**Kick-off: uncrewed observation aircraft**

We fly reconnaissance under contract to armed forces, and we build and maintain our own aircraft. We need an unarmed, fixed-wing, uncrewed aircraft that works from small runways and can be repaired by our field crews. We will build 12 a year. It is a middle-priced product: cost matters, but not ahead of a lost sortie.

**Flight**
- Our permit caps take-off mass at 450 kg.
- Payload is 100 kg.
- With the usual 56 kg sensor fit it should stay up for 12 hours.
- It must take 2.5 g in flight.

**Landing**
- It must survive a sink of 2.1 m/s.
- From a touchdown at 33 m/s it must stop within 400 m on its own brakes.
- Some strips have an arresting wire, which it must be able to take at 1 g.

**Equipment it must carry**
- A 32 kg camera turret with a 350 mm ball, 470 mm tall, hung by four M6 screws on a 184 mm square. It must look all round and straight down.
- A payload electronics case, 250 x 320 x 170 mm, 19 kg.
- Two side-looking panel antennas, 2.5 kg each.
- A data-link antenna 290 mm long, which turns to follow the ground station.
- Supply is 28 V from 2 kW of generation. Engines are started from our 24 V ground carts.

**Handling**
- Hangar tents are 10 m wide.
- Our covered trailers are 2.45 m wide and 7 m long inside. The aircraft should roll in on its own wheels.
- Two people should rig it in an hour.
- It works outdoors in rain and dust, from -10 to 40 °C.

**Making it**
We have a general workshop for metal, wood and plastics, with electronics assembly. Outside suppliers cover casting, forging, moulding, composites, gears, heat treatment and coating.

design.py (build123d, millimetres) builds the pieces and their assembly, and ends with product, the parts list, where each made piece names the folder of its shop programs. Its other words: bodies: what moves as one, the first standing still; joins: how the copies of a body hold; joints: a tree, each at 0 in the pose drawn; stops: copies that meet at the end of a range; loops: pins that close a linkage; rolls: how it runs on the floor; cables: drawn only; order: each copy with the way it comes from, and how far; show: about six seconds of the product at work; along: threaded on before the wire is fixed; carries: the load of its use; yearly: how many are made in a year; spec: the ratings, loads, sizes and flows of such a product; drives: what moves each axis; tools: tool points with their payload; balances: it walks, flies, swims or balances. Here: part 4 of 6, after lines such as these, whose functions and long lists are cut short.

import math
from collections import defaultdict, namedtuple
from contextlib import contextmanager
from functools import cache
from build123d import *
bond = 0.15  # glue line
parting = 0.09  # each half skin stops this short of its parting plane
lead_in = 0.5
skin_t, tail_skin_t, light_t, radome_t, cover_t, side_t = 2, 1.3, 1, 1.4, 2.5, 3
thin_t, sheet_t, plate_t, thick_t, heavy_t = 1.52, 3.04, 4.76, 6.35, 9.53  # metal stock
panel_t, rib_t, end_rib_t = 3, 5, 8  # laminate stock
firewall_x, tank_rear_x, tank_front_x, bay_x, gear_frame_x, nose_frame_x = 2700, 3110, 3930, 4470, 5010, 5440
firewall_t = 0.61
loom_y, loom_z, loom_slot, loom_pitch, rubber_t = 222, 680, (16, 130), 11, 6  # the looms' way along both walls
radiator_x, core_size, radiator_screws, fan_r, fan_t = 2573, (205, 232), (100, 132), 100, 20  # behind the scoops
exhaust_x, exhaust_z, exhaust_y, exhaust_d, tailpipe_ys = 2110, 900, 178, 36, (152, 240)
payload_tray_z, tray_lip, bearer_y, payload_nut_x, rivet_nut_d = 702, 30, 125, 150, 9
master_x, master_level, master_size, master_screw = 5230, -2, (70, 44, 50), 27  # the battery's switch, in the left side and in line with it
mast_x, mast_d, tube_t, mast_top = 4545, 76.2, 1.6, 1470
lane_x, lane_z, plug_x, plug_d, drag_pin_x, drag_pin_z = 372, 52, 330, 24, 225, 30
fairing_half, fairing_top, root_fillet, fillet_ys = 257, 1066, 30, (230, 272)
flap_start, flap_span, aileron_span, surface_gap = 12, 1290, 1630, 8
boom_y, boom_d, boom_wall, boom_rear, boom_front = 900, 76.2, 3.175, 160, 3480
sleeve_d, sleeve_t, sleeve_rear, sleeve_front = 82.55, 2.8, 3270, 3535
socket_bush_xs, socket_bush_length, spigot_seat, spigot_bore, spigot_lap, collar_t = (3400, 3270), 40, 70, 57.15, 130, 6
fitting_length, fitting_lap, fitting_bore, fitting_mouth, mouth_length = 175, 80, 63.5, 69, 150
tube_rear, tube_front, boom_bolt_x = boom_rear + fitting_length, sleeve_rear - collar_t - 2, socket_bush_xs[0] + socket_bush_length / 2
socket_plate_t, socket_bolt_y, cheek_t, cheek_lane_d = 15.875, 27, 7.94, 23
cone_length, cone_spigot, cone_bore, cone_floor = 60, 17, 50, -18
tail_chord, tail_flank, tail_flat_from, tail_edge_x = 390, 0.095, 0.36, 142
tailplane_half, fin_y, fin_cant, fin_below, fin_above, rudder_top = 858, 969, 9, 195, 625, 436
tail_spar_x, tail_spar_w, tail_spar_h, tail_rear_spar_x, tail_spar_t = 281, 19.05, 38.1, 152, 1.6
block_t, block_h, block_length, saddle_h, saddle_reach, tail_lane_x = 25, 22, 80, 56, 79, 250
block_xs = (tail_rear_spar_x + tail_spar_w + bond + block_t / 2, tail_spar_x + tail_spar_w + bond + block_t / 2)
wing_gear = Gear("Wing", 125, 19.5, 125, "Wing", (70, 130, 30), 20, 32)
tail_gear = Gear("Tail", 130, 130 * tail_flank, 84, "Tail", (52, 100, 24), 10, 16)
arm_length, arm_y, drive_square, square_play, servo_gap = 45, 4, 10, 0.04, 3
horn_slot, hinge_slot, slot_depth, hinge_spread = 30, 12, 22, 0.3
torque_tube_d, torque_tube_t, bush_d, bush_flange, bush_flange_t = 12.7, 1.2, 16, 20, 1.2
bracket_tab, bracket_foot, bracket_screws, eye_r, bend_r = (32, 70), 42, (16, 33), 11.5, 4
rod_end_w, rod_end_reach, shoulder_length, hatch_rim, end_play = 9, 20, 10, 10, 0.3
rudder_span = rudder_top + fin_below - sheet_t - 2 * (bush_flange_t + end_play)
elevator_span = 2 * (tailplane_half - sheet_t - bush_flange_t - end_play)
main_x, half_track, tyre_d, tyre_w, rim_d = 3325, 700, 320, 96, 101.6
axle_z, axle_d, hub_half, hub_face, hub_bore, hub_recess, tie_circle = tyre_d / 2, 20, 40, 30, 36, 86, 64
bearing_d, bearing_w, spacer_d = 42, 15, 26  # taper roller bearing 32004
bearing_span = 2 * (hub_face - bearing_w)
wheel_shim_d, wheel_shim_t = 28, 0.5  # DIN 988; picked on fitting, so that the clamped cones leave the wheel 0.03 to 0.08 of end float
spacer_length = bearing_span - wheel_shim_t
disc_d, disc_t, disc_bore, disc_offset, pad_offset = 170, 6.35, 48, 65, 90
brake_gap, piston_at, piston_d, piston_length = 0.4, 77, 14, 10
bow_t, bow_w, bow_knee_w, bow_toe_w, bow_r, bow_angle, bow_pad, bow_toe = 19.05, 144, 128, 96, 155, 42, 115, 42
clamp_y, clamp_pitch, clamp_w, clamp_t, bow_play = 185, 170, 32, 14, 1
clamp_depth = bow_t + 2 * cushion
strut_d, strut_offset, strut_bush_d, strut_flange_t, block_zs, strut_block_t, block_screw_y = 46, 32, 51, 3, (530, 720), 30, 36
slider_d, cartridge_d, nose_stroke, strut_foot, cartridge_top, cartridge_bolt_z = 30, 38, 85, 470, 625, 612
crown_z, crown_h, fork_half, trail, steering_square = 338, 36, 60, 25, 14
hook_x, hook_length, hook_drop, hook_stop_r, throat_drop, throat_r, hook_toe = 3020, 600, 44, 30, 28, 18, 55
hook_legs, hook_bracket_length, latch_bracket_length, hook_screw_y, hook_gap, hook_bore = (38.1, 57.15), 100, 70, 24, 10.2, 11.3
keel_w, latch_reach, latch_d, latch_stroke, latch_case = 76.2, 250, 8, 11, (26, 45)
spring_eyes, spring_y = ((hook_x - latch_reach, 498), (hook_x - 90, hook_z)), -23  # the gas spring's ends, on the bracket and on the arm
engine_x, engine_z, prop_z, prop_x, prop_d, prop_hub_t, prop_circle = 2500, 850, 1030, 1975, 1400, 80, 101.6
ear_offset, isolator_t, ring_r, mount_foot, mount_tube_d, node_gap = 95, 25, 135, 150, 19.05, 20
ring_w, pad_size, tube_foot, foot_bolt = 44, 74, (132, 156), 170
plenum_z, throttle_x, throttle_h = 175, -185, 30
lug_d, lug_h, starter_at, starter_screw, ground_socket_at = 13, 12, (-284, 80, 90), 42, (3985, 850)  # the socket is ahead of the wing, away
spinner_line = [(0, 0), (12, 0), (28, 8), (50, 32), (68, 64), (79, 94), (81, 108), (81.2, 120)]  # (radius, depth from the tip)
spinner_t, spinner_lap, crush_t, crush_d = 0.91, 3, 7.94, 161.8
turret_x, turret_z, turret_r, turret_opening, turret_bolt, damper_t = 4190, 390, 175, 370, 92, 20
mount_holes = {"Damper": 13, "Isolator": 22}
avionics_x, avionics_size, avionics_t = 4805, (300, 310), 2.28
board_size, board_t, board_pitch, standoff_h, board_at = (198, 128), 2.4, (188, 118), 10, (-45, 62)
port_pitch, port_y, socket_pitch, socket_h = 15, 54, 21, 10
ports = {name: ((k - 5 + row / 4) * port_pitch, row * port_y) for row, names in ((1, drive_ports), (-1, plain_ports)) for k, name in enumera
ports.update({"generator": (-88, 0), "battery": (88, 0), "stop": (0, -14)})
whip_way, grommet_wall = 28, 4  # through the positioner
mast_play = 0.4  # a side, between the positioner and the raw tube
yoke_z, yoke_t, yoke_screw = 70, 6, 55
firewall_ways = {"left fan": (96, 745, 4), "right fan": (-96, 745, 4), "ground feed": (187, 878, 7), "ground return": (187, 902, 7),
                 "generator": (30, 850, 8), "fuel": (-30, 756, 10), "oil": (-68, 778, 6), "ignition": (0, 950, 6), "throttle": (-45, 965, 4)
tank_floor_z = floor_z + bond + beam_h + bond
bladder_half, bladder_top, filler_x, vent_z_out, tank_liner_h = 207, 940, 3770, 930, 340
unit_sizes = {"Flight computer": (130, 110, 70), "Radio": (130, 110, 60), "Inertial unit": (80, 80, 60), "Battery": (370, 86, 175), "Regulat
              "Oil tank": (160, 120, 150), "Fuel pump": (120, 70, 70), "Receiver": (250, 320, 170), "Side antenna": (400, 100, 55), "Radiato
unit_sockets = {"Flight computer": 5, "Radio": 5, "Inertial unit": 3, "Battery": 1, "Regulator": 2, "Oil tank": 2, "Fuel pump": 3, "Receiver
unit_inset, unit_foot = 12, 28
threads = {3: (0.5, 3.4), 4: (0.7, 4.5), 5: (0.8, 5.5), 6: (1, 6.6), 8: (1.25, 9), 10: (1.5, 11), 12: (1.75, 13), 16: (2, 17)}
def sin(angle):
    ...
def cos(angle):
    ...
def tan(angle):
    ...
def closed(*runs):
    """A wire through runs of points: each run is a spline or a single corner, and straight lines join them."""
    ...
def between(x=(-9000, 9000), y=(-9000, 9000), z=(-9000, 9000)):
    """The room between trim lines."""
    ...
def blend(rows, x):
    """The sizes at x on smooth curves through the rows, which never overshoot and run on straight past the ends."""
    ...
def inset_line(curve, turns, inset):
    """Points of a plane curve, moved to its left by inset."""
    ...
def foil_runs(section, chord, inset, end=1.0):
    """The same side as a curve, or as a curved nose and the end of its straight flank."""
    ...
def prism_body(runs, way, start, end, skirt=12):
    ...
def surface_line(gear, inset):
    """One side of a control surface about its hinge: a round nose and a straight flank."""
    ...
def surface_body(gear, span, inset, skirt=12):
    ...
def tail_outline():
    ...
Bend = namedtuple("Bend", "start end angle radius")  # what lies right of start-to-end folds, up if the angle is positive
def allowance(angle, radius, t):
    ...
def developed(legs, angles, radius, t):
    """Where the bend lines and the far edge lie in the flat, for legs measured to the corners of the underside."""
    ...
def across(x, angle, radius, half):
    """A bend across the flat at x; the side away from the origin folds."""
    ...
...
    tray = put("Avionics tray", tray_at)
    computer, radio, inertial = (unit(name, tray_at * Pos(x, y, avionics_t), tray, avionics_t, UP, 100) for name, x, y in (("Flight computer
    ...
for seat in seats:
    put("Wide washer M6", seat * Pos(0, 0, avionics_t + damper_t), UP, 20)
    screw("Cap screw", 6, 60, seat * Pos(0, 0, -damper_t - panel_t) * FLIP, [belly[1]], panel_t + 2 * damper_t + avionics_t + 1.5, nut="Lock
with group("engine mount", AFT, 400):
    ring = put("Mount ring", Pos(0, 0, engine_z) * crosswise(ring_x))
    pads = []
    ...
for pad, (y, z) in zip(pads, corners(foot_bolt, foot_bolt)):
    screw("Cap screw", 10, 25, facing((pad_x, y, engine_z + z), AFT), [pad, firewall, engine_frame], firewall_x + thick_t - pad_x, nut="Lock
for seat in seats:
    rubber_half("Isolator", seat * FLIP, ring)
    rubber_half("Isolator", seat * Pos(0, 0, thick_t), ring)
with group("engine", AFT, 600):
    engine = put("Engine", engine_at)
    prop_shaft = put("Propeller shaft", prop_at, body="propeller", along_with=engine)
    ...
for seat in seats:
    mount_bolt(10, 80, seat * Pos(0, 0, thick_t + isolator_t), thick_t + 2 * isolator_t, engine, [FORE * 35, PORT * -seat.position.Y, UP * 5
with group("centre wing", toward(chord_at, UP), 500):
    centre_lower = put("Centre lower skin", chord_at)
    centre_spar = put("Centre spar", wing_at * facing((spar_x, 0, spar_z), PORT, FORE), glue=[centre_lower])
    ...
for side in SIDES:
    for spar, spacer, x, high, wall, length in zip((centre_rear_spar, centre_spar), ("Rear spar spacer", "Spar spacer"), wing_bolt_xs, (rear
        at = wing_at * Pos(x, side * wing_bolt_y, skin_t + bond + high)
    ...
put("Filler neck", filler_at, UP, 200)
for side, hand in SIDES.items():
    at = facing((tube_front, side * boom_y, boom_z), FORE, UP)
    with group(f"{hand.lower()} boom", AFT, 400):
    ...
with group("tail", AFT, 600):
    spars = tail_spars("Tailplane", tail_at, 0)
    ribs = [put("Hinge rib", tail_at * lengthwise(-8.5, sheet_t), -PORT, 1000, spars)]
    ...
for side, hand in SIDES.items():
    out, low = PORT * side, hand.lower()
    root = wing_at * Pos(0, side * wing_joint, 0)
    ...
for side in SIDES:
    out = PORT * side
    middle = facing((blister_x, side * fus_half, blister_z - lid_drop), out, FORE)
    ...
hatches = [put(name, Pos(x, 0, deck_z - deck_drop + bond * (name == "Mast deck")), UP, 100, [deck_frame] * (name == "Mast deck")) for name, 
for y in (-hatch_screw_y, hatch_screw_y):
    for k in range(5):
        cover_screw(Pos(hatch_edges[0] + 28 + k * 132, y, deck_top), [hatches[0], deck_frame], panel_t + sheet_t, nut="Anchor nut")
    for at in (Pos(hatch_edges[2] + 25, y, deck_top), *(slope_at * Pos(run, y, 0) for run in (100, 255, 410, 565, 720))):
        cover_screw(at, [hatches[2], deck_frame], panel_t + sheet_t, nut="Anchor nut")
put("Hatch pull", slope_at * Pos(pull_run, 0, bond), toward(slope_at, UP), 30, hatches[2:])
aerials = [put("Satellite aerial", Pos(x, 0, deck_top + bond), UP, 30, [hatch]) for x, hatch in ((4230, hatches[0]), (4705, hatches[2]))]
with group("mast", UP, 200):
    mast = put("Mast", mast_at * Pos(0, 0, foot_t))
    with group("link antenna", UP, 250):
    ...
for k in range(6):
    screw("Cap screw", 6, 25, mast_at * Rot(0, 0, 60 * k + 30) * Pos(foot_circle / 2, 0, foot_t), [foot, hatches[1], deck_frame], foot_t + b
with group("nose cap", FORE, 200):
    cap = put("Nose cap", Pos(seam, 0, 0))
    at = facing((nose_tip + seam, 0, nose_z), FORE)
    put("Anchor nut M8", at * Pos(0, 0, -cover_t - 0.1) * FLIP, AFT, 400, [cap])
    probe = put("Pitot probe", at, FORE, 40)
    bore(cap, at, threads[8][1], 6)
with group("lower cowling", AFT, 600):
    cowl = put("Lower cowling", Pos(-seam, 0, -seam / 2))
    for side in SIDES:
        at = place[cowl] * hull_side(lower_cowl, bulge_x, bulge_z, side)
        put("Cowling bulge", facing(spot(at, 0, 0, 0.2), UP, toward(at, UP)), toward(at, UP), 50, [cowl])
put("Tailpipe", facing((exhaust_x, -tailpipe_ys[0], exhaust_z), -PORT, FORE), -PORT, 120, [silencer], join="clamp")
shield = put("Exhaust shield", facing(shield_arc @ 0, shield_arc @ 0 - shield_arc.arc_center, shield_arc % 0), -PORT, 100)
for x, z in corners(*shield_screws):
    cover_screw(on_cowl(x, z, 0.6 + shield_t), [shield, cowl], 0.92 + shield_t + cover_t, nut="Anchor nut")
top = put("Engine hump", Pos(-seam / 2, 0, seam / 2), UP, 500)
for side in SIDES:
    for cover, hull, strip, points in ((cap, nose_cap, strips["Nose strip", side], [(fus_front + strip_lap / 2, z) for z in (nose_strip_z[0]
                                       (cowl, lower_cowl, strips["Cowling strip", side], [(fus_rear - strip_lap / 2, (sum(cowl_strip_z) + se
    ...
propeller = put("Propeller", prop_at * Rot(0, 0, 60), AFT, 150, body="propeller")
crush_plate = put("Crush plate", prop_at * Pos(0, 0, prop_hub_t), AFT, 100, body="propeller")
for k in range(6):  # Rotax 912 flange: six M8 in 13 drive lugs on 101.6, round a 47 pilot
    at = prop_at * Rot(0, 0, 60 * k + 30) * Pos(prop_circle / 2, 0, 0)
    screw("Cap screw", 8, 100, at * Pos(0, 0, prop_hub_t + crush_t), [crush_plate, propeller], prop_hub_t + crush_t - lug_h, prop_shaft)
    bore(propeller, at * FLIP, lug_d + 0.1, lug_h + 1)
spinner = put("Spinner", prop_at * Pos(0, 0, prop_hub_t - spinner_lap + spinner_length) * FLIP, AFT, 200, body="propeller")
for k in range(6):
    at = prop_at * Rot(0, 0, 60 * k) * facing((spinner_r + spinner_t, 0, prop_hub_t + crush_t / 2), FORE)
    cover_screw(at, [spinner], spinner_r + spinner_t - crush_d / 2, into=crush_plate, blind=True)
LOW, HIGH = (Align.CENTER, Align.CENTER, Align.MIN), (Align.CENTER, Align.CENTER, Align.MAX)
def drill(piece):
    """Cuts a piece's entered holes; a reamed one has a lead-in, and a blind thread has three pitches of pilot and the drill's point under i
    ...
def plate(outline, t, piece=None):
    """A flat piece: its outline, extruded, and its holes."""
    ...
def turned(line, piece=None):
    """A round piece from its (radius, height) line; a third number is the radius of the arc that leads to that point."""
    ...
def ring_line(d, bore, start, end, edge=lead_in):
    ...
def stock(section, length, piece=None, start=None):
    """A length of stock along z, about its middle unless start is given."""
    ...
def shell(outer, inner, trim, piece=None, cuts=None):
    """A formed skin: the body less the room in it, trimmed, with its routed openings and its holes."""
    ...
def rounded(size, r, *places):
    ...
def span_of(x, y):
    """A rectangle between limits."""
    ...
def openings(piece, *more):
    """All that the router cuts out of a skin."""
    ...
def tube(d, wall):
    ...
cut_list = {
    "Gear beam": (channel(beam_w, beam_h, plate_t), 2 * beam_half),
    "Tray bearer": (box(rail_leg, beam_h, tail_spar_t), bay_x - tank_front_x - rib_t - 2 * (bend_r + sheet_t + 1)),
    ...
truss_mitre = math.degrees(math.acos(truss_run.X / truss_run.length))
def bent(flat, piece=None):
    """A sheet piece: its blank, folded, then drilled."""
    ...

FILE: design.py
# ---------------------------------------------------------------- control surfaces and their linkage

surface_spans = {"Flap": (wing_gear, flap_span), "Aileron": (wing_gear, aileron_span), "Elevator": (tail_gear, elevator_span), "Rudder": (tail_gear, rudder_span)}


def surface_cuts(kind):
    gear, span = surface_spans[kind]
    slots = [(0, horn_slot), *((end * hinge_spread * span, hinge_slot) for end in (-1, 1) if gear is wing_gear)]
    return openings(kind, *(rounded((80, wide), 4, (40 - slot_depth, y)) for y, wide in slots))


def surface_skin(kind):
    gear, span = surface_spans[kind]
    return shell(surface_body(gear, span, 0), surface_body(gear, span, light_t, 20), between(y=(-span / 2, span / 2), z=(parting, 100)), cuts=surface_cuts(kind))


def make_flap_skin():
    return surface_skin("Flap")


def make_aileron_skin():
    return surface_skin("Aileron")


def make_elevator_skin():
    return surface_skin("Elevator")


def make_rudder_skin():
    return surface_skin("Rudder")


def surface_rib_outline(gear, horn=False):
    nose, _, corner, edge = surface_line(gear, light_t + bond)
    tail = corner + (edge - corner) * ((corner.Y - 1.5) / (corner.Y - edge.Y))
    with BuildSketch() as outline:
        with BuildLine():
            ThreePointArc((corner.X, -corner.Y), nose, corner)
            Polyline(corner, tail, (tail.X, -tail.Y), (corner.X, -corner.Y))
        make_face()
        if horn:
            with Locations(horn_eye(gear) / 2):
                SlotCenterToCenter(arm_length, 18, rotation=math.degrees(math.atan2(horn_eye(gear).Y, horn_eye(gear).X)))
        Circle(torque_tube_d / 2 + 0.1, mode=Mode.SUBTRACT)
    return outline.sketch


def horn_eye(gear):
    return Vector(-gear.nose, -gear.hinge).normalized() * arm_length


def make_wing_surface_rib():
    return plate(surface_rib_outline(wing_gear), rib_t)


def make_tail_surface_rib():
    return plate(surface_rib_outline(tail_gear), rib_t)


def make_wing_horn():
    return plate(surface_rib_outline(wing_gear, True), plate_t, "Wing horn")


def make_tail_horn():
    return plate(surface_rib_outline(tail_gear, True), plate_t, "Tail horn")


def hinge_bracket_flat():
    """An arm under the skin that rises to the hinge; its foot is folded over."""
    arc, shoulder, eye = allowance(90, bend_r, sheet_t), -(bend_r + sheet_t + 2), wing_gear.nose
    mark = arc / 2 - bend_r - sheet_t
    with BuildSketch() as flat:
        Polygon((-eye_r, eye), (2, -12), (22, -28), (bracket_tab[1] - 10, -28), (bracket_tab[1], -18), (bracket_tab[1], edge := mark + arc / 2 + bracket_foot - bend_r - sheet_t), (bracket_tab[0], edge),
                (bracket_tab[0], shoulder), (17, shoulder), (eye_r, eye), align=None)
        fillet([v for v in flat.vertices() if v.Y < eye - 1 or v.Y > eye + 1], 1.9)
        with Locations((0, eye)):
            Circle(eye_r)
            Circle(bush_d / 2, mode=Mode.SUBTRACT)
    return flat.sketch, sheet_t, [Bend((bracket_tab[1], mark), (bracket_tab[0], mark), 90, bend_r)]


def make_hinge_bracket():
    return bent(hinge_bracket_flat(), "Hinge bracket")


def make_hinge_nut_plate():
    return plate(rounded((14, 34), 3), thick_t, "Hinge nut plate")


bush_line = [(r := torque_tube_d / 2 + 0.1, -bush_flange_t), (bush_flange / 2, -bush_flange_t), (bush_flange / 2, 0), (bush_d / 2 + 0.04, 0), (bush_d / 2 + 0.04, sheet_t - 0.4), (bush_d / 2 - 0.3, sheet_t - 0.04), (r, sheet_t - 0.04)]


def make_hinge_bush():
    return turned(bush_line)


def arm_outline(hub_r, square):
    tip_r = 8
    lean = math.degrees(math.asin((hub_r - tip_r) / arm_length))
    hub, tip = (hub_r * sin(lean), hub_r * cos(lean)), (arm_length + tip_r * sin(lean), tip_r * cos(lean))
    with BuildSketch() as outline:
        with BuildLine():
            ThreePointArc(hub, (-hub_r, 0), (hub[0], -hub[1]))
            Line((hub[0], -hub[1]), (tip[0], -tip[1]))
            ThreePointArc((tip[0], -tip[1]), (arm_length + tip_r, 0), tip)
            Line(tip, hub)
        make_face()
        Rectangle(square + square_play, square + square_play, mode=Mode.SUBTRACT)
    return outline.sketch


def make_servo_arm():
    return plate(arm_outline(11, drive_square), plate_t, "Servo arm")


def make_steering_arm():
    return plate(arm_outline(21, steering_square), plate_t, "Steering arm")


def servo_hatch(gear):
    middle, length = servo_window(gear)
    with BuildSketch() as outline:
        add(rounded((gear.case[0] + 2 * hatch_rim, length + 52), 8, (0, middle)))
        add(rounded((54, plate_t + 4), 3, (0, arm_y + plate_t / 2)), mode=Mode.SUBTRACT)
    return plate(outline.sketch, sheet_t, f"{gear.servo} servo hatch")


def make_wing_servo_hatch():
    return servo_hatch(wing_gear)


def make_tail_servo_hatch():
    return servo_hatch(tail_gear)


def make_throttle_shelf():
    return plate(rounded((86, 104), 6, (12, -22)), sheet_t, "Throttle shelf")


# ---------------------------------------------------------------- booms and tail

lap_r, seat_end = boom_d / 2 - boom_wall - bond, boom_front - tube_front  # what is bonded into the carbon tube
spigot_line = [(spigot_bore / 2, -spigot_lap), (lap_r - 1, -spigot_lap), (lap_r, 1 - spigot_lap), (lap_r, 0), (boom_d / 2 - lead_in, 0), (boom_d / 2, lead_in), (boom_d / 2, collar_t),
               (spigot_seat / 2 - 0.04, collar_t), (spigot_seat / 2 - 0.04, seat_end - 4), (spigot_seat / 2 - 1.5, seat_end), (spigot_bore / 2, seat_end)]
fitting_end = fitting_length + fitting_lap
fitting_line = [(fitting_mouth / 2, 0), (boom_d / 2, 0), (boom_d / 2, fitting_length), (lap_r, fitting_length), (lap_r, fitting_end - 1), (lap_r - 1, fitting_end), (fitting_bore / 2, fitting_end),
                (fitting_bore / 2, mouth_length + 3), (fitting_mouth / 2, mouth_length)]
socket_bush_line = ring_line(sleeve_d - 2 * sleeve_t - 2 * bond, spigot_seat, 0, socket_bush_length)


def make_boom():
    return stock(tube(boom_d, boom_wall), tube_front - tube_rear, start=tube_rear - tube_front)


def make_boom_spigot():
    return turned(spigot_line, "Boom spigot")


def make_socket_bush():
    return turned(socket_bush_line, "Socket bush")


def make_tail_fitting():
    return turned(fitting_line, "Tail fitting")


cone_r = fitting_mouth / 2 - 0.1
cone_line = [(0, -cone_length), (8, -cone_length), (boom_d / 2, -6, 64), (boom_d / 2, 0), (cone_r, 0), (cone_r, cone_spigot - 1), (cone_r - 1, cone_spigot), (cone_bore / 2, cone_spigot), (cone_bore / 2, cone_floor), (0, cone_floor)]


def make_tail_cone():
    return turned(cone_line)


def tail_body(way, start, end, inset, skirt=12):
    return prism_body(foil_runs("tail", tail_chord, inset), way, start, end, skirt)


def tail_skin(piece, way, start, end, cuts):
    return shell(tail_body(way, start, end, 0), tail_body(way, start, end, tail_skin_t, 20), between(x=(0 if "fin" in piece else tail_edge_x, 500), y=(start, end), z=(way * parting, way * 100)), piece, cuts)


def make_tailplane_upper_skin():
    return tail_skin("Tailplane upper skin", 1, -tailplane_half, tailplane_half, None)


def make_tailplane_lower_skin():
    return tail_skin("Tailplane lower skin", -1, -tailplane_half, tailplane_half, openings("Tailplane lower skin"))


def fin_ends(side):
    return sorted((side * fin_below, -side * fin_above))


def fin_cuts(side, face):
    return openings(f"{SIDES[side]} fin {face} skin", rounded((400, 800), 4, (tail_edge_x - 200, -side * (rudder_top - 400))))


def fin_skin(side, face):
    return tail_skin(f"{SIDES[side]} fin {face} skin", 1 if face == "outer" else -1, *fin_ends(side), fin_cuts(side, face))


def make_left_fin_inner_skin():
    return fin_skin(1, "inner")


def make_left_fin_outer_skin():
    return fin_skin(1, "outer")


def make_right_fin_inner_skin():
    return fin_skin(-1, "inner")


def make_right_fin_outer_skin():
    return fin_skin(-1, "outer")


def tail_rib_outline(start, eye=False, spars=True, saddles=False):
    hinge_x = math.hypot(tail_gear.hinge, tail_gear.nose)
    with BuildSketch() as outline:
        add(tail_outline())
        add(span_of((start, tail_chord), (-50, 50)), mode=Mode.INTERSECT)
        if eye:
            with Locations((hinge_x, 0)):
                if start:
                    SlotCenterPoint((10, 0), (0, 0), 21)
                Circle(bush_d / 2, mode=Mode.SUBTRACT)
        for x, high, saddle in ((tail_rear_spar_x, tail_spar_w, block_xs[0]), (tail_spar_x, tail_spar_h, block_xs[1])):
            if spars:
                add(span_of((x - bond, x + tail_spar_w + bond), (-high / 2 - bond, high / 2 + bond)), mode=Mode.SUBTRACT)
            if saddles:
                add(span_of((saddle - block_t / 2 - 1, saddle + block_t / 2 + 0.3), (-block_h / 2 - 0.3, block_h / 2 + 0.3)), mode=Mode.SUBTRACT)
        with Locations((tail_lane_x, 0)):
            Circle(10 if spars else 3, mode=Mode.SUBTRACT)
    return outline.sketch


def make_tail_rib():
    return plate(tail_rib_outline(tail_edge_x + 4), rib_t)


def make_hinge_rib():
    return plate(tail_rib_outline(tail_edge_x + 2, eye=True), sheet_t)


def make_tailplane_end_rib():
    return plate(tail_rib_outline(tail_edge_x + 2, eye=True, saddles=True), sheet_t)


def make_fin_rib():
    return plate(tail_rib_outline(0, eye=True), sheet_t)


def make_fin_cap():
    return plate(tail_rib_outline(0, spars=False), rib_t)


def saddle_outline(high, reach):
    """A block that sits on the boom, whose axis is the origin."""
    with BuildSketch() as outline:
        add(span_of((0, reach), (-high / 2, high / 2)))
        Circle(boom_d / 2 + 0.05, mode=Mode.SUBTRACT)
        add(span_of((0, math.sqrt(boom_d ** 2 - high ** 2) / 2 + 1), (-high, high)), mode=Mode.SUBTRACT)
    return outline.sketch


def tailplane_saddle_outline():
    return saddle_outline(block_h, boom_d / 2 + block_length)


def make_tailplane_saddle():
    return plate(tailplane_saddle_outline(), block_t, "Tailplane saddle")


def fin_saddle_outline():
    return saddle_outline(saddle_h, saddle_reach)


def make_fin_saddle():
    return plate(fin_saddle_outline(), block_t, "Fin saddle")


# ---------------------------------------------------------------- landing gear


def gear_bow_flat():
    # Before it is rolled, the cut edges are ground back to sound metal, rounded and tested for cracks
    drop = bow_z - axle_z - bow_pad
    legs = [half_track - pad_offset - drop / tan(bow_angle), drop / sin(bow_angle), bow_pad + bow_toe]
    knee, ankle, edge = developed(legs, [bow_angle, 90 - bow_angle], bow_r, bow_t)
    bends = [across(way * x, turn, bow_r, bow_w / 2) for x, turn in ((ankle, 90 - bow_angle), (knee, bow_angle)) for way in (1, -1)]
    with BuildSketch() as flat:
        knee_half, ankle_half = (allowance(turn, bow_r, bow_t) / 2 + 2 for turn in (bow_angle, 90 - bow_angle))  # it tapers between the bends
        half = [(clamp_y + clamp_w, bow_w), (knee - knee_half, bow_knee_w), (knee + knee_half, bow_knee_w), (ankle - ankle_half, bow_toe_w), (edge, bow_toe_w)]
        side = [*((-x, w) for x, w in half[::-1]), *half]
        Polygon(*((x, -w / 2) for x, w in side), *((x, w / 2) for x, w in side[::-1]), align=None)
        fillet([v for v in flat.vertices() if abs(v.X) > edge - 1], 20)
        add(rounded((30, bow_w + 20), 4, *((way * (clamp_y - clamp_w / 2 - bow_play - 15), 0) for way in (1, -1))))
        fillet([v for v in flat.vertices() if abs(v.X) < clamp_y and abs(v.Y) < bow_w / 2 + 1], 2)
    return flat.sketch, bow_t, bends


def make_gear_bow():
    return bent(gear_bow_flat(), "Gear bow")


def clamp_outline():
    with BuildSketch() as outline:
        add(span_of((-clamp_pitch / 2 - 13, clamp_pitch / 2 + 13), (0, clamp_depth + clamp_t)))
        fillet(outline.vertices().group_by(Axis.Y)[-1], 4)
        add(rounded((bow_w + 2 * bow_play, 2 * clamp_depth), 7), mode=Mode.SUBTRACT)
    return outline.sketch


def make_saddle_clamp():
    return plate(clamp_outline(), clamp_w, "Saddle clamp")


def make_bow_pad():
    return plate(rounded((bow_w - 14, clamp_w - 2), 3), rubber_t)


seat_r = axle_d / 2 - 0.005
axle_line = [(0, 56), (7, 56), (8, 55), (8, hub_face - 1), (seat_r - 0.5, hub_face - 1), (seat_r, hub_face - 1.5), (seat_r, -hub_face), (13, -hub_face), (13, -hub_face - 4), (16, -hub_face - 8), (16, 6 - pad_offset), (22, 6 - pad_offset), (22, -pad_offset),
             (axle_d / 2 + 0.02, -pad_offset), (axle_d / 2 + 0.02, 1.5 - pad_offset - bow_t), (seat_r - 0.5, 1 - pad_offset - bow_t), (8, 1 - pad_offset - bow_t), (8, -pad_offset - bow_t - 27), (7, -pad_offset - bow_t - 28), (0, -pad_offset - bow_t - 28)]


def make_main_axle():
    return turned(axle_line)


def make_axle_washer():
    with BuildSketch() as outline:
        Circle(spacer_d / 2)
        Circle(threads[16][1] / 2, mode=Mode.SUBTRACT)
    return plate(outline.sketch, plate_t)


nose_axle_line = [(0, fork_half), (seat_r - lead_in, fork_half), (seat_r, fork_half - lead_in), (seat_r, lead_in - fork_half), (seat_r - lead_in, -fork_half), (0, -fork_half)]


def make_nose_axle():
    return turned(nose_axle_line, "Nose axle")


spacer_line = ring_line(spacer_d, axle_d + 0.2, -spacer_length / 2, spacer_length / 2)


def make_wheel_spacer():
    return turned(spacer_line)


hub_line = [(hub_bore / 2, 0), (rim_d / 2 - 1, 0), (rim_d / 2, 1), (rim_d / 2, hub_half - 4), (63, hub_half - 4), (63, hub_half - 1), (62, hub_half), (hub_recess / 2 + 1, hub_half), (hub_recess / 2, hub_half - 1), (hub_recess / 2, hub_face),
            (bearing_d / 2 + lead_in, hub_face), (bearing_d / 2 - 0.01, hub_face - lead_in), (bearing_d / 2 - 0.01, hub_face - bearing_w), (hub_bore / 2, hub_face - bearing_w)]  # 4 inch rim


def make_hub_half():
    return turned(hub_line, "Hub half")


pilot_line = ring_line(hub_bore - 0.06, 30, 0.5 - bearing_span / 2, bearing_span / 2 - 0.5)


def make_hub_pilot():
    return turned(pilot_line)


carrier_h, carrier_r, disc_seat_r = disc_offset - hub_face, hub_recess / 2 - 0.05, disc_bore / 2 - 0.15  # it centres in the hub, and the disc on it
carrier_line = [(20, -4), (disc_seat_r - lead_in, -4), (disc_seat_r, lead_in - 4), (disc_seat_r, 0), (38 - lead_in, 0), (38, lead_in), (38, carrier_h - 6), (carrier_r, carrier_h - 6), (carrier_r, carrier_h - lead_in),
                (carrier_r - lead_in, carrier_h), (26 + lead_in, carrier_h), (26, carrier_h - lead_in), (26, 3), (20, 3)]


def make_disc_carrier():
    return turned(carrier_line, "Disc carrier")


def make_brake_disc():
    """0.9 kg: a stop from 33 m/s warms it by 230 K."""
    with BuildSketch() as outline:
        Circle(disc_d / 2)
        Circle(disc_bore / 2, mode=Mode.SUBTRACT)
        with PolarLocations(tie_circle / 2, 3):
            Circle(threads[6][1] / 2, mode=Mode.SUBTRACT)
        with PolarLocations(52, 9):
            Circle(10, mode=Mode.SUBTRACT)
    return plate(outline.sketch, disc_t)


def bored_block(outline, t, d, piece):
    """A milled block with a seat that is chamfered at both ends."""
    with BuildPart() as block:
        extrude(outline, t, dir=UP)
        Hole(d / 2)
        chamfer([edge for edge in block.edges().filter_by(GeomType.CIRCLE) if edge.is_closed], lead_in)
        drill(piece)
    return block.part


def strut_block_outline():
    with BuildSketch() as outline:
        add(span_of((-strut_offset, strut_offset), (-block_screw_y - 10, block_screw_y + 10)))
        fillet(outline.vertices().group_by(Axis.X)[-1], 24)
    return outline.sketch


def make_strut_block():
    return bored_block(strut_block_outline(), strut_block_t, strut_bush_d, "Strut block")


collar_r = strut_d / 2 + 6
strut_bush_line = [(strut_d / 2 + lead_in, -strut_flange_t), (collar_r, -strut_flange_t), (collar_r, 0), (strut_bush_d / 2 + 0.04, 0), (strut_bush_d / 2 + 0.04, strut_block_t - 2), (strut_bush_d / 2 - 0.4, strut_block_t - 1),
                   (strut_d / 2, strut_block_t - 1), (strut_d / 2, lead_in - strut_flange_t)]


def make_strut_bush():
    return turned(strut_bush_line)


collar_z, journal_r = block_zs[0] - strut_flange_t, strut_d / 2 - 0.05
strut_line = [(0, cartridge_top), (cartridge_d / 2, cartridge_top), (cartridge_d / 2, strut_foot), (journal_r - 1, strut_foot), (journal_r, strut_foot + 1), (journal_r, collar_z - 12), (collar_r, collar_z - 6),
              (collar_r, collar_z), (journal_r, collar_z),
              (journal_r, strut_top - 1), (journal_r - 1, strut_top), (9.4, strut_top), (9.4, strut_top + plate_t - end_play), (0, strut_top + plate_t - end_play)]


def make_nose_strut():
    with BuildPart() as strut:
        add(turned(strut_line))
        with BuildSketch(Plane.XY.offset(strut_top)):
            Circle(strut_d)
            Rectangle(steering_square, steering_square, mode=Mode.SUBTRACT)
        extrude(amount=plate_t, mode=Mode.SUBTRACT)
        drill("Nose strut")
    return strut.part


def crown_outline():
    return rounded((2 * slider_d, 2 * fork_half), 3)


def make_fork_crown():
    return bored_block(crown_outline(), crown_h, slider_d, "Fork crown")


def make_fork_plate():
    with BuildSketch() as outline:
        top = crown_z + crown_h
        Polygon((slider_d, top), (-slider_d, top), (-trail - 22, axle_z - 22), (-trail + 22, axle_z - 22), (slider_d, crown_z), align=None)
        fillet(outline.vertices().group_by(Axis.Y)[0], 18)
        fillet(outline.vertices().group_by(Axis.Y)[-1], 4)
    return plate(outline.sketch, thick_t, "Fork plate")


def make_hook():
    """x runs along the arm from the pivot. Let down, its sole lies flat on the runway and its toe scoops up the wire."""
    throat, outer_r, down = Vector(hook_length, -throat_drop), throat_r + 20, Vector(sin(hook_drop), -cos(hook_drop))
    heel, lip = throat + down * outer_r, throat + down * throat_r
    toe = heel + down.rotate(Axis.Z, -90) * hook_toe
    with BuildSketch() as outline:
        with BuildLine():
            Polyline((0, 16), (60, 16), throat + (0, outer_r))
            ThreePointArc(throat + (0, outer_r), throat + (outer_r, 0), heel)
            Polyline(heel, toe, toe - down * 3, lip)
            ThreePointArc(lip, throat + (throat_r, 0), throat + (0, throat_r))
            Line(throat + (0, throat_r), (0, -16))
            ThreePointArc((0, -16), (-16, 0), (0, 16))
        make_face()
        with BuildLine(mode=Mode.PRIVATE) as travel:
            CenterArc((0, 0), hook_stop_r, 0, hook_drop)
        SlotArc(travel.edge(), 28)
        SlotArc(travel.edge(), hook_bore, mode=Mode.SUBTRACT)
        Circle(hook_bore / 2, mode=Mode.SUBTRACT)
    return plate(outline.sketch, heavy_t, "Hook")


# ---------------------------------------------------------------- engine mount and spinner


def make_mount_ring():
    with BuildSketch() as outline:
        Circle(ring_r + ring_w / 2)
        Circle(ring_r - ring_w / 2, mode=Mode.SUBTRACT)
    return plate(outline.sketch, thick_t, "Mount ring")


def make_mount_pad():
    return plate(rounded((pad_size, pad_size), 10), plate_t, "Mount pad")


def make_mount_tube():
    section, length = cut_list["Mount tube"]
    with BuildPart() as strut:
        add(stock(section, length + 2 * mount_tube_d))
        for end in (-1, 1):
            split(bisect_by=Plane((0, 0, end * length / 2), z_dir=(end * sin(truss_mitre), 0, -end * cos(truss_mitre))))
    return strut.part


def make_crush_plate():
    with BuildSketch() as outline:
        Circle(crush_d / 2)
    return plate(outline.sketch, crush_t, "Crush plate")


def spinner_wall(inset):
    """The mandrel's line from the flat tip outward, or the skin over it."""
    rows = [(k, *point) for k, point in enumerate(spinner_line)]
    return inset_line(lambda t: Vector(*blend(rows, t)), [1 + k / 4 for k in range(4 * len(rows) - 7)], inset)


def make_spinner():
    inside, outside = spinner_wall(0), spinner_wall(-spinner_t)
    with BuildPart() as cone:
        revolve(Plane.XZ * Face(closed([(0, 0)], inside, outside[::-1], [(0, -spinner_t)])), Axis.Z)
        drill("Spinner")
    return cone.part


# ---------------------------------------------------------------- standard parts

cap_heads = {5: (8.5, 4), 6: (10, 5), 8: (13, 6), 10: (16, 8)}  # across, key
button_heads = {3: (5.7, 1.65, 2), 4: (7.6, 2.2, 2.5), 5: (9.5, 2.75, 3), 6: (10.5, 3.3, 4)}  # across, high, key
anchor_bases = {4: 23, 6: 30, 8: 22, 10: 22}
locknuts = {5: (8, 4.7, 6.2), 6: (10, 5.2, 6.8), 8: (13, 6.8, 9.2), 10: (16, 8.4, 11.4), 12: (18, 10.8, 14.4), 16: (24, 14.8, 19.6)}  # across flats, hexagon, overall


def headed(line, key, top, deep):
    with BuildPart() as part:
        add(turned(line))
        with BuildSketch(Plane.XY.offset(top)):
            RegularPolygon(key / 2, 6, major_radius=False)
        extrude(amount=-deep, mode=Mode.SUBTRACT)
    return part.part


def shank(d, length):
    return [(0, -length), (0.4 * d, -length), (d / 2, 0.1 * d - length), (d / 2, 0)]


def make_cap_screw(d, length):
    wide, key = cap_heads[d]
    return headed([*shank(d, length), (wide / 2, 0), (wide / 2, 0.9 * d), (0.45 * wide, d), (0, d)], key, d, 0.55 * d)


def make_button_screw(d, length):
    wide, high, key = button_heads[d]
    return headed([*shank(d, length), (wide / 2, 0), (wide / 2, 0.15 * high), (0.4 * wide, 0.6 * high), (0.22 * wide, high), (0, high)], key, high, 0.6 * high)


def make_locknut(d):
    flats, hexagon, high = locknuts[d]
    with BuildPart() as nut:
        with BuildSketch():
            RegularPolygon(flats / 2, 6, major_radius=False)
        extrude(amount=hexagon)
        Cylinder(0.45 * flats, high, align=LOW)
        Hole(d / 2)
    return nut.part


def make_jam_nut(d):
    with BuildPart() as nut:
        with BuildSketch():
            RegularPolygon(0.8 * d, 6, major_radius=False)
            Circle(d / 2, mode=Mode.SUBTRACT)
        extrude(amount=d / 2)
    return nut.part


def make_anchor_nut(d):
    base = anchor_bases[d] / 2
    return turned([(d / 2, 0), (base, 0), (base, 1), (d / 2 + 2, 1), (d / 2 + 2, d + 1), (d / 2, d + 1)])


def make_rivet_nut():
    r = rivet_nut_d / 2 + 0.02
    return turned([(3, -14), (r, -14), (r, 0), (6.5, 0), (6.5, 1), (3, 1)])


def make_washer(d):
    return turned([(0.525 * d, 0), (d, 0), (d, d / 5), (0.525 * d, d / 5)])


def make_wide_washer(d):
    return turned([(0.53 * d, 0), (1.5 * d, 0), (1.5 * d, d / 4), (0.53 * d, d / 4)])


def make_shoulder_screw():
    top = shoulder_length
    return headed([*shank(5, 9.5), (2.985, 0), (2.985, top), (5, top), (5, top + 4.5), (0, top + 4.5)], 3, top + 4.5, 2.5)


def make_rod_end():
    with BuildPart() as end:
        Cylinder(9, rod_end_w - 2.5)
        Cylinder(4.5, rod_end_w)
        with BuildSketch(Plane.YZ.offset(7)):
            Circle(3)
        extrude(amount=rod_end_reach + 5)
        with BuildSketch(Plane.YZ.offset(rod_end_reach)):
            RegularPolygon(4.5, 6, major_radius=False, rotation=0)
        extrude(amount=-3.2)
        Hole(3.01)
    return end.part


def make_drag_pin():
    return turned([(0, 0), (5, 0), (6, 2), (6, 39), (5.5, 40), (0, 40)])


def make_wheel_shim():
    return turned([(axle_d / 2 + 0.05, 0), (wheel_shim_d / 2, 0), (wheel_shim_d / 2, wheel_shim_t), (axle_d / 2 + 0.05, wheel_shim_t)])


def make_bearing_inner_ring():
    """The cone with its rollers and seal."""
    return turned([(axle_d / 2 + lead_in, 0), (15.45, 0), (18.95, 12), (18.95, bearing_w - 1), (14, bearing_w), (axle_d / 2 + lead_in, bearing_w), (axle_d / 2, bearing_w - lead_in), (axle_d / 2, lead_in)])


def make_bearing_outer_ring():
    return turned([(15.5, 0), (bearing_d / 2 - lead_in, 0), (bearing_d / 2, lead_in), (bearing_d / 2, 12), (19, 12)])


def make_board_spacer():
    with BuildPart() as spacer:
        with BuildSketch():
            RegularPolygon(2.75, 6, major_radius=False)
            Circle(1.5, mode=Mode.SUBTRACT)
        extrude(amount=standoff_h)
    return spacer.part


def mount_half(piece, d, high, bolt, pilot):
    r = mount_holes[piece] / 2
    return turned([(bolt / 2 + 0.25, -pilot), (r, -pilot), (r, 0), (d / 2, 0), (d / 2, high / 5), (0.36 * d, high), (bolt / 2 + 0.25, high)])


def make_damper():
    return mount_half("Damper", 25, damper_t, 6, avionics_t / 2)


def make_isolator():
    return mount_half("Isolator", 46, isolator_t, 10, thick_t / 2)


def grommet(d, wall=grommet_wall, t=firewall_t):
    r = d / 2 + wall
    return turned([(d / 2 + 0.2, -2), (r + 1.5, -2), (r + 1.5, 0), (r, 0), (r, t), (r + 0.8, t), (r - 1, t + 3), (d / 2 + 0.2, t + 3)])


def make_rib_grommet():
    return grommet(cheek_lane_d, 2.5, cheek_t)


def make_tube_plug():
    r = torque_tube_d / 2
    return turned([(0, 1.5), (r - 1, 1.5), (r, 0), (r - torque_tube_t - 0.1, 0), (r - torque_tube_t - 0.1, -9), (r - 2, -10), (0, -10)])


def make_lead_grommet():
    return grommet(10)


def make_loom_socket():
    return turned([(9, 0), (plug_d / 2, 0), (plug_d / 2, -end_rib_t - 0.1), (15, -end_rib_t - 0.1), (15, -10), (10, -10), (10, -22), (0, -22), (0, -12), (9, -12)])


def make_loom_plug():
    return turned([(0, 13), (8, 13), (8.8, 12), (8.8, 0), (plug_d / 2, 0), (plug_d / 2, -end_rib_t - 0.1), (15, -end_rib_t - 0.1), (15, -10), (10, -10), (10, -22), (0, -22)])


def make_panel_socket():
    return turned([(0, -10), (7, -10), (7, 0), (10, 0), (10, 2.5), (8, 2.5), (8, 10.5), (0, 10.5)])


def make_lead_plug():
    return turned([(0, 11), (8, 11), (8, 3), (9.25, 3), (9.25, 16), (7.5, 18), (6, 28), (0, 28)])




def servo_case(gear):
    wide, long, thick = gear.case
    with BuildPart() as case:
        with BuildSketch():
            RectangleRounded(thick, wide, 3)
        extrude(amount=long)
        with Locations((0, 0, long)):
            Cylinder(5, 6, align=LOW)  # connector
        Cylinder(8.05, 12.2, align=LOW, mode=Mode.SUBTRACT)
        drill(f"{gear.servo} servo")
    return case.part


def make_wing_servo():
    return servo_case(wing_gear)


def make_tail_servo():
    return servo_case(tail_gear)


def square_shaft(piece, length):
    with BuildPart() as shaft:
        with BuildSketch(Plane.XY.offset(end_play)):
            Rectangle(drive_square, drive_square)
        extrude(amount=plate_t - end_play)
        with Locations((0, 0, plate_t)):
            Cylinder(8, length, align=LOW)
        drill(piece)
    return shaft.part


def make_servo_output():
    return square_shaft("Servo output", servo_gap + 12)


def make_small_servo_output():
    return square_shaft("Small servo output", servo_gap + 12)


def make_throttle_shaft():
    return square_shaft("Throttle shaft", 30)


def make_throttle_body():
    with BuildPart() as body:
        Box(96, 50, 6, align=LOW)
        Cylinder(28, 72, align=LOW)
        with BuildSketch(Plane.XZ):
            with Locations((0, throttle_h)):
                Circle(13)
        extrude(amount=-35)
        with Locations((0, 0, 62)):
            Cylinder(30, 50, align=LOW)  # air filter
        with BuildSketch(Plane.XZ.offset(-7)):
            with Locations((0, throttle_h)):
                Circle(8.05)
        extrude(amount=-40, mode=Mode.SUBTRACT)
        drill("Throttle body")
    return body.part


def make_engine():
    """Mounting plate, two rotor housings between three side plates, reduction case and the shaft's nose."""
    rise, nose = prop_z - engine_z, prop_x - engine_x + 15
    with BuildPart() as engine:
        with BuildSketch(Plane.YZ):
            RectangleRounded(2 * ear_offset + 50, 2 * ear_offset + 50, 25)
        extrude(amount=-20)
        for start, length, wide, high in ((-20, 20, 196, 246), (-40, 76, 216, 270), (-116, 28, 196, 246), (-144, 76, 216, 270), (-220, 24, 196, 246)):
            with BuildSketch(Plane.YZ.offset(start)):
                RectangleRounded(wide, high, 58)
            extrude(amount=-length)
        with BuildSketch(Plane.YZ.offset(-244)):
            with Locations((0, rise / 2)):
                SlotCenterToCenter(rise, 160, rotation=90)
        extrude(amount=-80)
        for x, r in ((-324, 66), (nose, 42)):
            with BuildSketch(Plane.YZ.offset(x)):
                with Locations((0, rise)):
                    Circle(r)
        loft()
        with BuildSketch(Plane.XY.offset(plenum_z)):  # intake plenum
            with Locations((-140, -15)):
                RectangleRounded(206, 130, 20)
        extrude(amount=-60)
        with Locations((throttle_x + tail_gear.reach + 42, -15, plenum_z)):  # pad for the throttle servo
            Box(18, 84, shelf_z - sheet_t, align=LOW)
        with Locations(*((x, 112, z) for x in (-78, -182) for z in (-25, 25))):  # spark plug caps
            Cylinder(9, 50, rotation=(90, 0, 0))
        with BuildSketch(Plane.YZ.offset(nose)):
            with Locations((0, rise)):
                Circle(25.05)
        extrude(amount=100, mode=Mode.SUBTRACT)
        drill("Engine")
    return engine.part


def make_propeller_shaft():
    with BuildPart() as shaft:
        add(turned([(0, -114.8), (25, -114.8), (25, -13), (62, -13), (62, 0), (23.4, 0), (23.4, 12), (0, 12)]))
        with PolarLocations(prop_circle / 2, 6, 30):
            Cylinder(lug_d / 2, lug_h, align=LOW)
        drill("Propeller shaft")
    return shaft.part


def make_starter():
    with BuildPart() as starter:
        Box(60, 2 * starter_screw + 20, 8, align=LOW)
        with Locations((-30, 0, 36)):
            Cylinder(32, 112, rotation=(0, 90, 0))
        drill("Starter")
    return starter.part


def make_generator():
    return turned([(0, 0), (86, 0), (86, 8), (64, 8), (64, 80), (50, 95), (0, 95)], "Generator")


def make_silencer():
    outlet = Vector(exhaust_x - engine_x, -exhaust_y, exhaust_z - engine_z)
    with BuildPart() as silencer:
        with Locations((-120, 0, -205)):
            Cylinder(55, 320, rotation=(90, 0, 0))
        with Locations((-148, 0, -135)):
            Box(130, 110, 8, align=HIGH)
        with Locations((-120, 0, -140)):
            Cylinder(24, 30, align=HIGH)
        with BuildLine() as pipe:
            FilletPolyline((-120, -125, -205), (-230, -140, -150), (outlet.X + 60, -125, outlet.Z), outlet + Vector(0, 55, 0), outlet, radius=26)
        with BuildSketch(Plane(pipe.line @ 0, z_dir=pipe.line % 0)):
            Circle(exhaust_d / 2)
        sweep()
        with Locations(outlet):
            Cylinder(exhaust_d / 2 - 1, 54, rotation=(90, 0, 0), mode=Mode.SUBTRACT)
        drill("Silencer")
    return silencer.part


def make_tailpipe():
    r = exhaust_d / 2
    with BuildPart() as pipe:
        Cylinder(r + 1, tailpipe_ys[1] - tailpipe_ys[0], align=LOW)
        with Locations((0, 0, 4)):  # the band clamp
            Cylinder(r + 2.5, 16, align=LOW)
            Box(16, r + 11, 16, align=(Align.CENTER, Align.MIN, Align.MIN))
        Hole(r)
    return pipe.part


blade_rows = [(50, 64, 58, 62), (130, 92, 38, 50), (240, 122, 22, 37), (380, 124, 14, 26), (520, 104, 9, 20), (640, 74, 6, 16), (prop_d / 2, 40, 4, 15)]  # radius, chord, thickness, angle


def make_propeller():
    blade = Solid.make_loft([Plane((r, 0, prop_hub_t / 2), x_dir=(0, cos(turn), sin(turn)), z_dir=FORE) * Wire([Edge.make_ellipse(chord / 2, thick / 2)]) for r, chord, thick, turn in blade_rows])
    with BuildPart() as prop:
        Cylinder(78, prop_hub_t, align=LOW)
        with PolarLocations(0, 3):
            add(blade)
        Cylinder(23.5, 15, align=LOW, mode=Mode.SUBTRACT)
        Hole(12.7)
        drill("Propeller")
    return prop.part


def make_tyre():
    r, bead, half = tyre_d / 2, rim_d / 2 - 0.3, hub_half - 4
    with BuildPart() as tyre:
        with BuildSketch(Plane.XZ):
            with BuildLine():
                Spline((64, half), (105, tyre_w / 2), (145, 33), (r, 0), (145, -33), (105, -tyre_w / 2), (64, -half))
                Polyline((64, -half), (bead, -half), (bead, 10 - half), (66, 10 - half))
                Spline((66, 10 - half), (105, 6 - tyre_w / 2), (140, -27), (r - 10, 0), (140, 27), (105, tyre_w / 2 - 6), (66, half - 10))
                Polyline((66, half - 10), (bead, half - 10), (bead, half), (64, half))
            make_face()
        revolve(axis=Axis.Z)
        with Locations((80, 0, half + 3)):
            Cylinder(4, 14, align=LOW)  # valve
    return tyre.part


def make_brake_caliper():
    disc = pad_offset - disc_offset - disc_t
    with BuildPart() as caliper:
        with Locations((62, 0, 0)):
            Box(68, 62, 11, align=LOW)
        with Locations((98, 0, 0)):
            Box(60, 50, disc + disc_t + 13, align=LOW)
        with Locations((100, 0, 0)):
            Cylinder(21, 55, align=HIGH)  # its servo
        with Locations((0, 0, disc - brake_gap)):
            Cylinder(disc_d / 2 + 2, disc_t + 2 * brake_gap, align=LOW, mode=Mode.SUBTRACT)
            with Locations((piston_at, 0)):
                Cylinder(piston_d / 2 + 0.03, piston_length, align=HIGH, mode=Mode.SUBTRACT)
        drill("Brake caliper")
    return caliper.part


def make_brake_piston():
    return turned([(0, 0), (piston_d / 2, 0), (piston_d / 2, -piston_length), (0, -piston_length)])


slider_top, piston_h = cartridge_top - nose_stroke - 26, 10


def make_spring_cartridge():
    r = cartridge_d / 2 - 0.05
    with BuildPart() as cartridge:
        add(turned([(slider_d / 2, strut_foot - 9), (r + 3, strut_foot - 9), (r + 3, strut_foot), (r, strut_foot), (r, cartridge_top - 1), (0, cartridge_top - 1), (0, slider_top), (slider_d / 2, slider_top)]))
        with BuildSketch(Plane.XY.offset(slider_top - piston_h)):
            RegularPolygon(slider_d / 2 + 0.1, 6, major_radius=False)
        extrude(amount=piston_h + nose_stroke, mode=Mode.SUBTRACT)
        drill("Spring cartridge")
    return cartridge.part


def make_spring_slider():
    with BuildPart() as slider:
        with Locations((0, 0, crown_z)):
            Cylinder(slider_d / 2 - 0.05, slider_top - crown_z - piston_h, align=LOW)
        with BuildSketch(Plane.XY.offset(slider_top - piston_h)):  # its flats carry the steering
            RegularPolygon(slider_d / 2 + 0.05, 6, major_radius=False)
        extrude(amount=piston_h)
        drill("Spring slider")
    return slider.part


def make_latch_solenoid():
    wide, long = latch_case
    with BuildPart() as case:
        Box(2 * wide, wide, 4, align=LOW)
        Box(wide, wide, long, align=LOW)
        add(turned([(0, 0), (latch_d / 2 + 0.05, 0), (latch_d / 2 + 0.05, 8), (7.05, 8), (7.05, 20 + latch_stroke), (0, 20 + latch_stroke)]), mode=Mode.SUBTRACT)
        drill("Latch solenoid")
    return case.part


def make_latch_bolt():
    return turned([(0, -16), (latch_d / 2 - 1, -16), (latch_d / 2, -15), (latch_d / 2, 8), (7, 8), (7, 20), (0, 20)])


def eyed(body):
    """One half of the gas spring, with its eye about x."""
    with BuildPart() as half:
        add(body)
        Cylinder(7, 8, rotation=(0, 90, 0))
        Cylinder(3.05, 20, rotation=(0, 90, 0), mode=Mode.SUBTRACT)
    return half.part


def make_gas_spring():
    return eyed(turned([(0, 5), (3, 5), (3, 12), (7.5, 14), (7.5, 130), (3.05, 130), (3.05, 35), (0, 35)]))


def make_gas_spring_rod():
    return eyed(turned([(0, -5), (0, -120), (3, -120), (3, -5)]))

def stud(face):
    eye = -spring_y - face
    return turned([*shank(6, 6), (5, 0), (5, eye - 4.1), (3, eye - 4.1), (3, eye + 4.1), (5, eye + 4.1), (5, eye + 6), (0, eye + 6)])


def make_short_stud():
    return stud(hook_gap / 2 + thick_t)


def make_long_stud():
    return stud(heavy_t / 2)


def make_turret_base():
    top = payload_tray_z - damper_t - turret_z
    return turned([(0, top), (150, top), (150, 192), (60.1, 192), (60.1, 222), (0, 222)], "Turret base")


def make_turret_yoke():
    with BuildPart() as yoke:
        Sphere(turret_r)
        Cylinder(turret_r, 190, align=LOW)
        Cylinder(60, 221.8, align=LOW)
        Cylinder(turret_r + 2, 232, rotation=(90, 0, 0), mode=Mode.SUBTRACT)
        Cylinder(30.05, 272, rotation=(90, 0, 0), mode=Mode.SUBTRACT)
    return yoke.part


def make_turret_ball():
    with BuildPart() as ball:
        Sphere(turret_r - 2, rotation=(90, 0, 0))
        Box(400, 230, 400, mode=Mode.INTERSECT)
        Cylinder(30, 271.6, rotation=(90, 0, 0))
        with BuildSketch(Plane.YZ.offset(138)):  # windows of the thermal and day cameras
            with Locations((-38, 0)):
                Circle(52)
            with Locations((56, 28), (56, -38)):
                Circle(26)
        extrude(amount=60, mode=Mode.SUBTRACT)
    return ball.part


def make_positioner():
    return turned([(0, -70), (r := mast_d / 2 - tube_t - mast_play, -70), (r, 0), (44, 0), (44, 40), (15.05, 40), (15.05, 20), (0, 20)], "Positioner")


def make_positioner_yoke():
    with BuildPart() as yoke:
        with BuildSketch(Plane.XY.offset(yoke_z)):
            SlotCenterToCenter(2 * yoke_screw, 32, rotation=90)
        extrude(amount=yoke_t)
        with Locations((0, 0, yoke_z)):
            Cylinder(15, yoke_z - 20.2, align=HIGH)
        drill("Positioner yoke")
    return yoke.part


def make_link_antenna():
    with BuildPart() as antenna:
        with BuildSketch():
            RectangleRounded(34, 290, 8)
        extrude(amount=70)
        drill("Link antenna")
    return antenna.part


def unit_case(piece, feet=False):
    """A cased unit with its lid and its round connectors on top."""
    long, wide, high = unit_sizes[piece]
    with BuildPart() as case:
        with BuildSketch(Plane.XY.offset(5 * feet)):
            RectangleRounded(long, wide, 6)
        extrude(amount=high - 5 * feet - 3)
        with BuildSketch(Plane.XY.offset(high - 3)):
            RectangleRounded(long - 4, wide - 4, 5)
        extrude(amount=3)
        if feet:
            with GridLocations(long + unit_foot - 6, 1, 2, 1):
                Box(unit_foot + 6, wide, 8, align=LOW)
        if unit_sockets[piece]:
            with Locations((0, 0, high)), GridLocations(socket_pitch, 1, unit_sockets[piece], 1):
                Cylinder(9, socket_h, align=LOW)
        drill(piece)
    return case.part


def make_flight_computer():
    return unit_case("Flight computer")


def make_radio():
    return unit_case("Radio")


def make_inertial_unit():
    return unit_case("Inertial unit")


def make_battery():
    return unit_case("Battery", feet=True)


def make_regulator():
    return unit_case("Regulator")


def make_oil_tank():
    return unit_case("Oil tank")


def make_fuel_pump():
    return unit_case("Fuel pump")


def make_receiver():
    return unit_case("Receiver", feet=True)


def make_side_antenna():
    return unit_case("Side antenna", feet=True)


def make_radiator():
    long, wide, deep = unit_sizes["Radiator"]
    with BuildPart() as radiator:
        Box(long, wide, deep, align=LOW)
        with GridLocations(1, 14, 1, 16):  # the core's air ways
            Box(core_size[0] - 10, 11, deep, align=LOW, mode=Mode.SUBTRACT)
        with BuildSketch(Plane.XY.offset(deep)):  # the fan, in an open ring
            Circle(fan_r)
            Circle(fan_r - 4, mode=Mode.SUBTRACT)
            Circle(28)
            with PolarLocations(fan_r / 2 + 5, 5):
                Rectangle(fan_r - 14, 5)
        extrude(amount=fan_t)
        drill("Radiator")
    return radiator.part


bladder_length = tank_front_x - tank_rear_x - rib_t - 12


def make_fuel_bladder():
    high = bladder_top - tank_floor_z - panel_t
    with BuildPart() as room:
        with Locations((-20, 0, 2)):  # the front wall carries a nut plate
            Box(bladder_length - 22, 2 * bladder_half - 4, high - 4, align=(Align.MAX, Align.CENTER, Align.MIN))
        fillet(room.edges(), 28)
    with BuildPart() as bladder:
        Box(bladder_length, 2 * bladder_half, high, align=(Align.MAX, Align.CENTER, Align.MIN))
        fillet(bladder.edges(), 30)
        add(room.part, mode=Mode.SUBTRACT)
        with Locations((filler_x - tank_front_x, 0, high - 3)):
            Cylinder(32, 18)
            Cylinder(24, 20, mode=Mode.SUBTRACT)
        drill("Fuel bladder")
    return bladder.part


neck_length = fairing_top - bladder_top + 10


def make_filler_neck():
    return turned([(0, 5), (30, 5), (38, 2), (38, 0), (24, 0), (24, -neck_length), (21, -neck_length), (21, -4), (0, -4)])


def make_ground_socket():
    with BuildPart() as socket:
        Box(62, 32, 30, align=HIGH)
        Cylinder(13, 6, align=LOW)
        drill("Ground socket")
    return socket.part


def make_master_switch():
    with BuildPart() as switch:
        Box(*master_size, align=HIGH)
        Cylinder(13, 6, align=LOW)
        with Locations((0, 0, 6)):
            Box(24, 6, 8, align=LOW)
        drill("Master switch")
    return switch.part


def make_hatch_pull():
    with BuildPart() as pull:
        with BuildSketch():
            SlotOverall(70, 26)
        extrude(amount=12, taper=15)
    return pull.part


def make_stop_switch():
    with BuildPart() as switch:
        Box(50, 26, 30, align=HIGH)
        Cylinder(8, 10, align=LOW)
        drill("Stop switch")
    return switch.part


def make_fin_lamp():
    return turned([(0, 0), (15, 0), (15, 4), (12, 11), (6, 15), (0, 16)])


def make_tip_lamp():
    with BuildPart() as lamp:
        with BuildSketch():
            SlotOverall(90, 24)
        extrude(amount=10, taper=25)
    return lamp.part


def make_satellite_aerial():
    return turned([(0, 0), (40, 0), (40, 6), (32, 16), (14, 20), (0, 20)])


def make_whip_aerial():
    return turned([(0, 0), (14, 0), (14, 4), (5, 14), (4, 90), (0, 92)])


def make_pitot_probe():
    return turned([*shank(8, 14), (12, 0), (12, 3), (6, 20), (4, 112), (2, 120), (0, 120)])


# ---------------------------------------------------------------- leads and hoses


def lead(d, *way, finish="black rubber"):
    """A lead in straight runs between its corners, each rounded to more than three diameters."""
    way = [Vector(point) for point in way]
    runs = [(b - a).normalized() for a, b in zip(way, way[1:])]
    through = [["frame", way[0], runs[0]]]
    for corner, before, after in zip(way[1:], runs, runs[1:]):
        setback = 3.3 * d * tan(before.get_angle(after) / 2)
        through += [["frame", corner - before * setback, before], ["frame", corner + after * setback, after]]
    cables.append({"d": d, "finish": finish, "through": [*through, ["frame", way[-1], runs[-1]]]})


def port(name):
    return spot(place[board], *ports[name], board_t)


def socket(copy, k):
    name = piece_of(copy)
    return spot(place[copy], (k - (unit_sockets[name] - 1) / 2) * socket_pitch, 0, unit_sizes[name][2] + socket_h)


def rise(point, z):
    """Straight up from a plug to the height z."""
    return [point, Vector(point.X, point.Y, z)]


def drop(z, point):
    return rise(point, z)[::-1]


def along_wall(start, side, level, x):
    """From a plug across to the wall, and along it to x; each lead has its own level in the frames' combs."""
    z = loom_z + loom_pitch * level
    return [*rise(start, z), Vector(start.X, side * loom_y, z), Vector(x, side * loom_y, z)]


def behind_tank(start, side, level, x, y):
    """The same, and on through the last frame and inward to y."""
    way = along_wall(start, side, level, tank_rear_x - 30)
    return [*way, Vector(way[-1].X, y, way[-1].Z), Vector(x, y, way[-1].Z)]


def through_firewall(name, start, end):
    return [(x, *firewall_ways[name][:2]) for x in (start, end)]


def servo_plug(case, gear, aside):
    """Along the side of a servo and round into the connector at its far end."""
    at, end = place[case], gear.case[1] + 6
    way = aside * math.copysign(1, toward(at, PORT).X)
    return [spot(at, -6, way, end + 18), spot(at, 0, 0, end + 18), spot(at, 0, 0, end)]


def loom_end(copy, x=0, y=0):
    return spot(place[copy], x, y, -22)
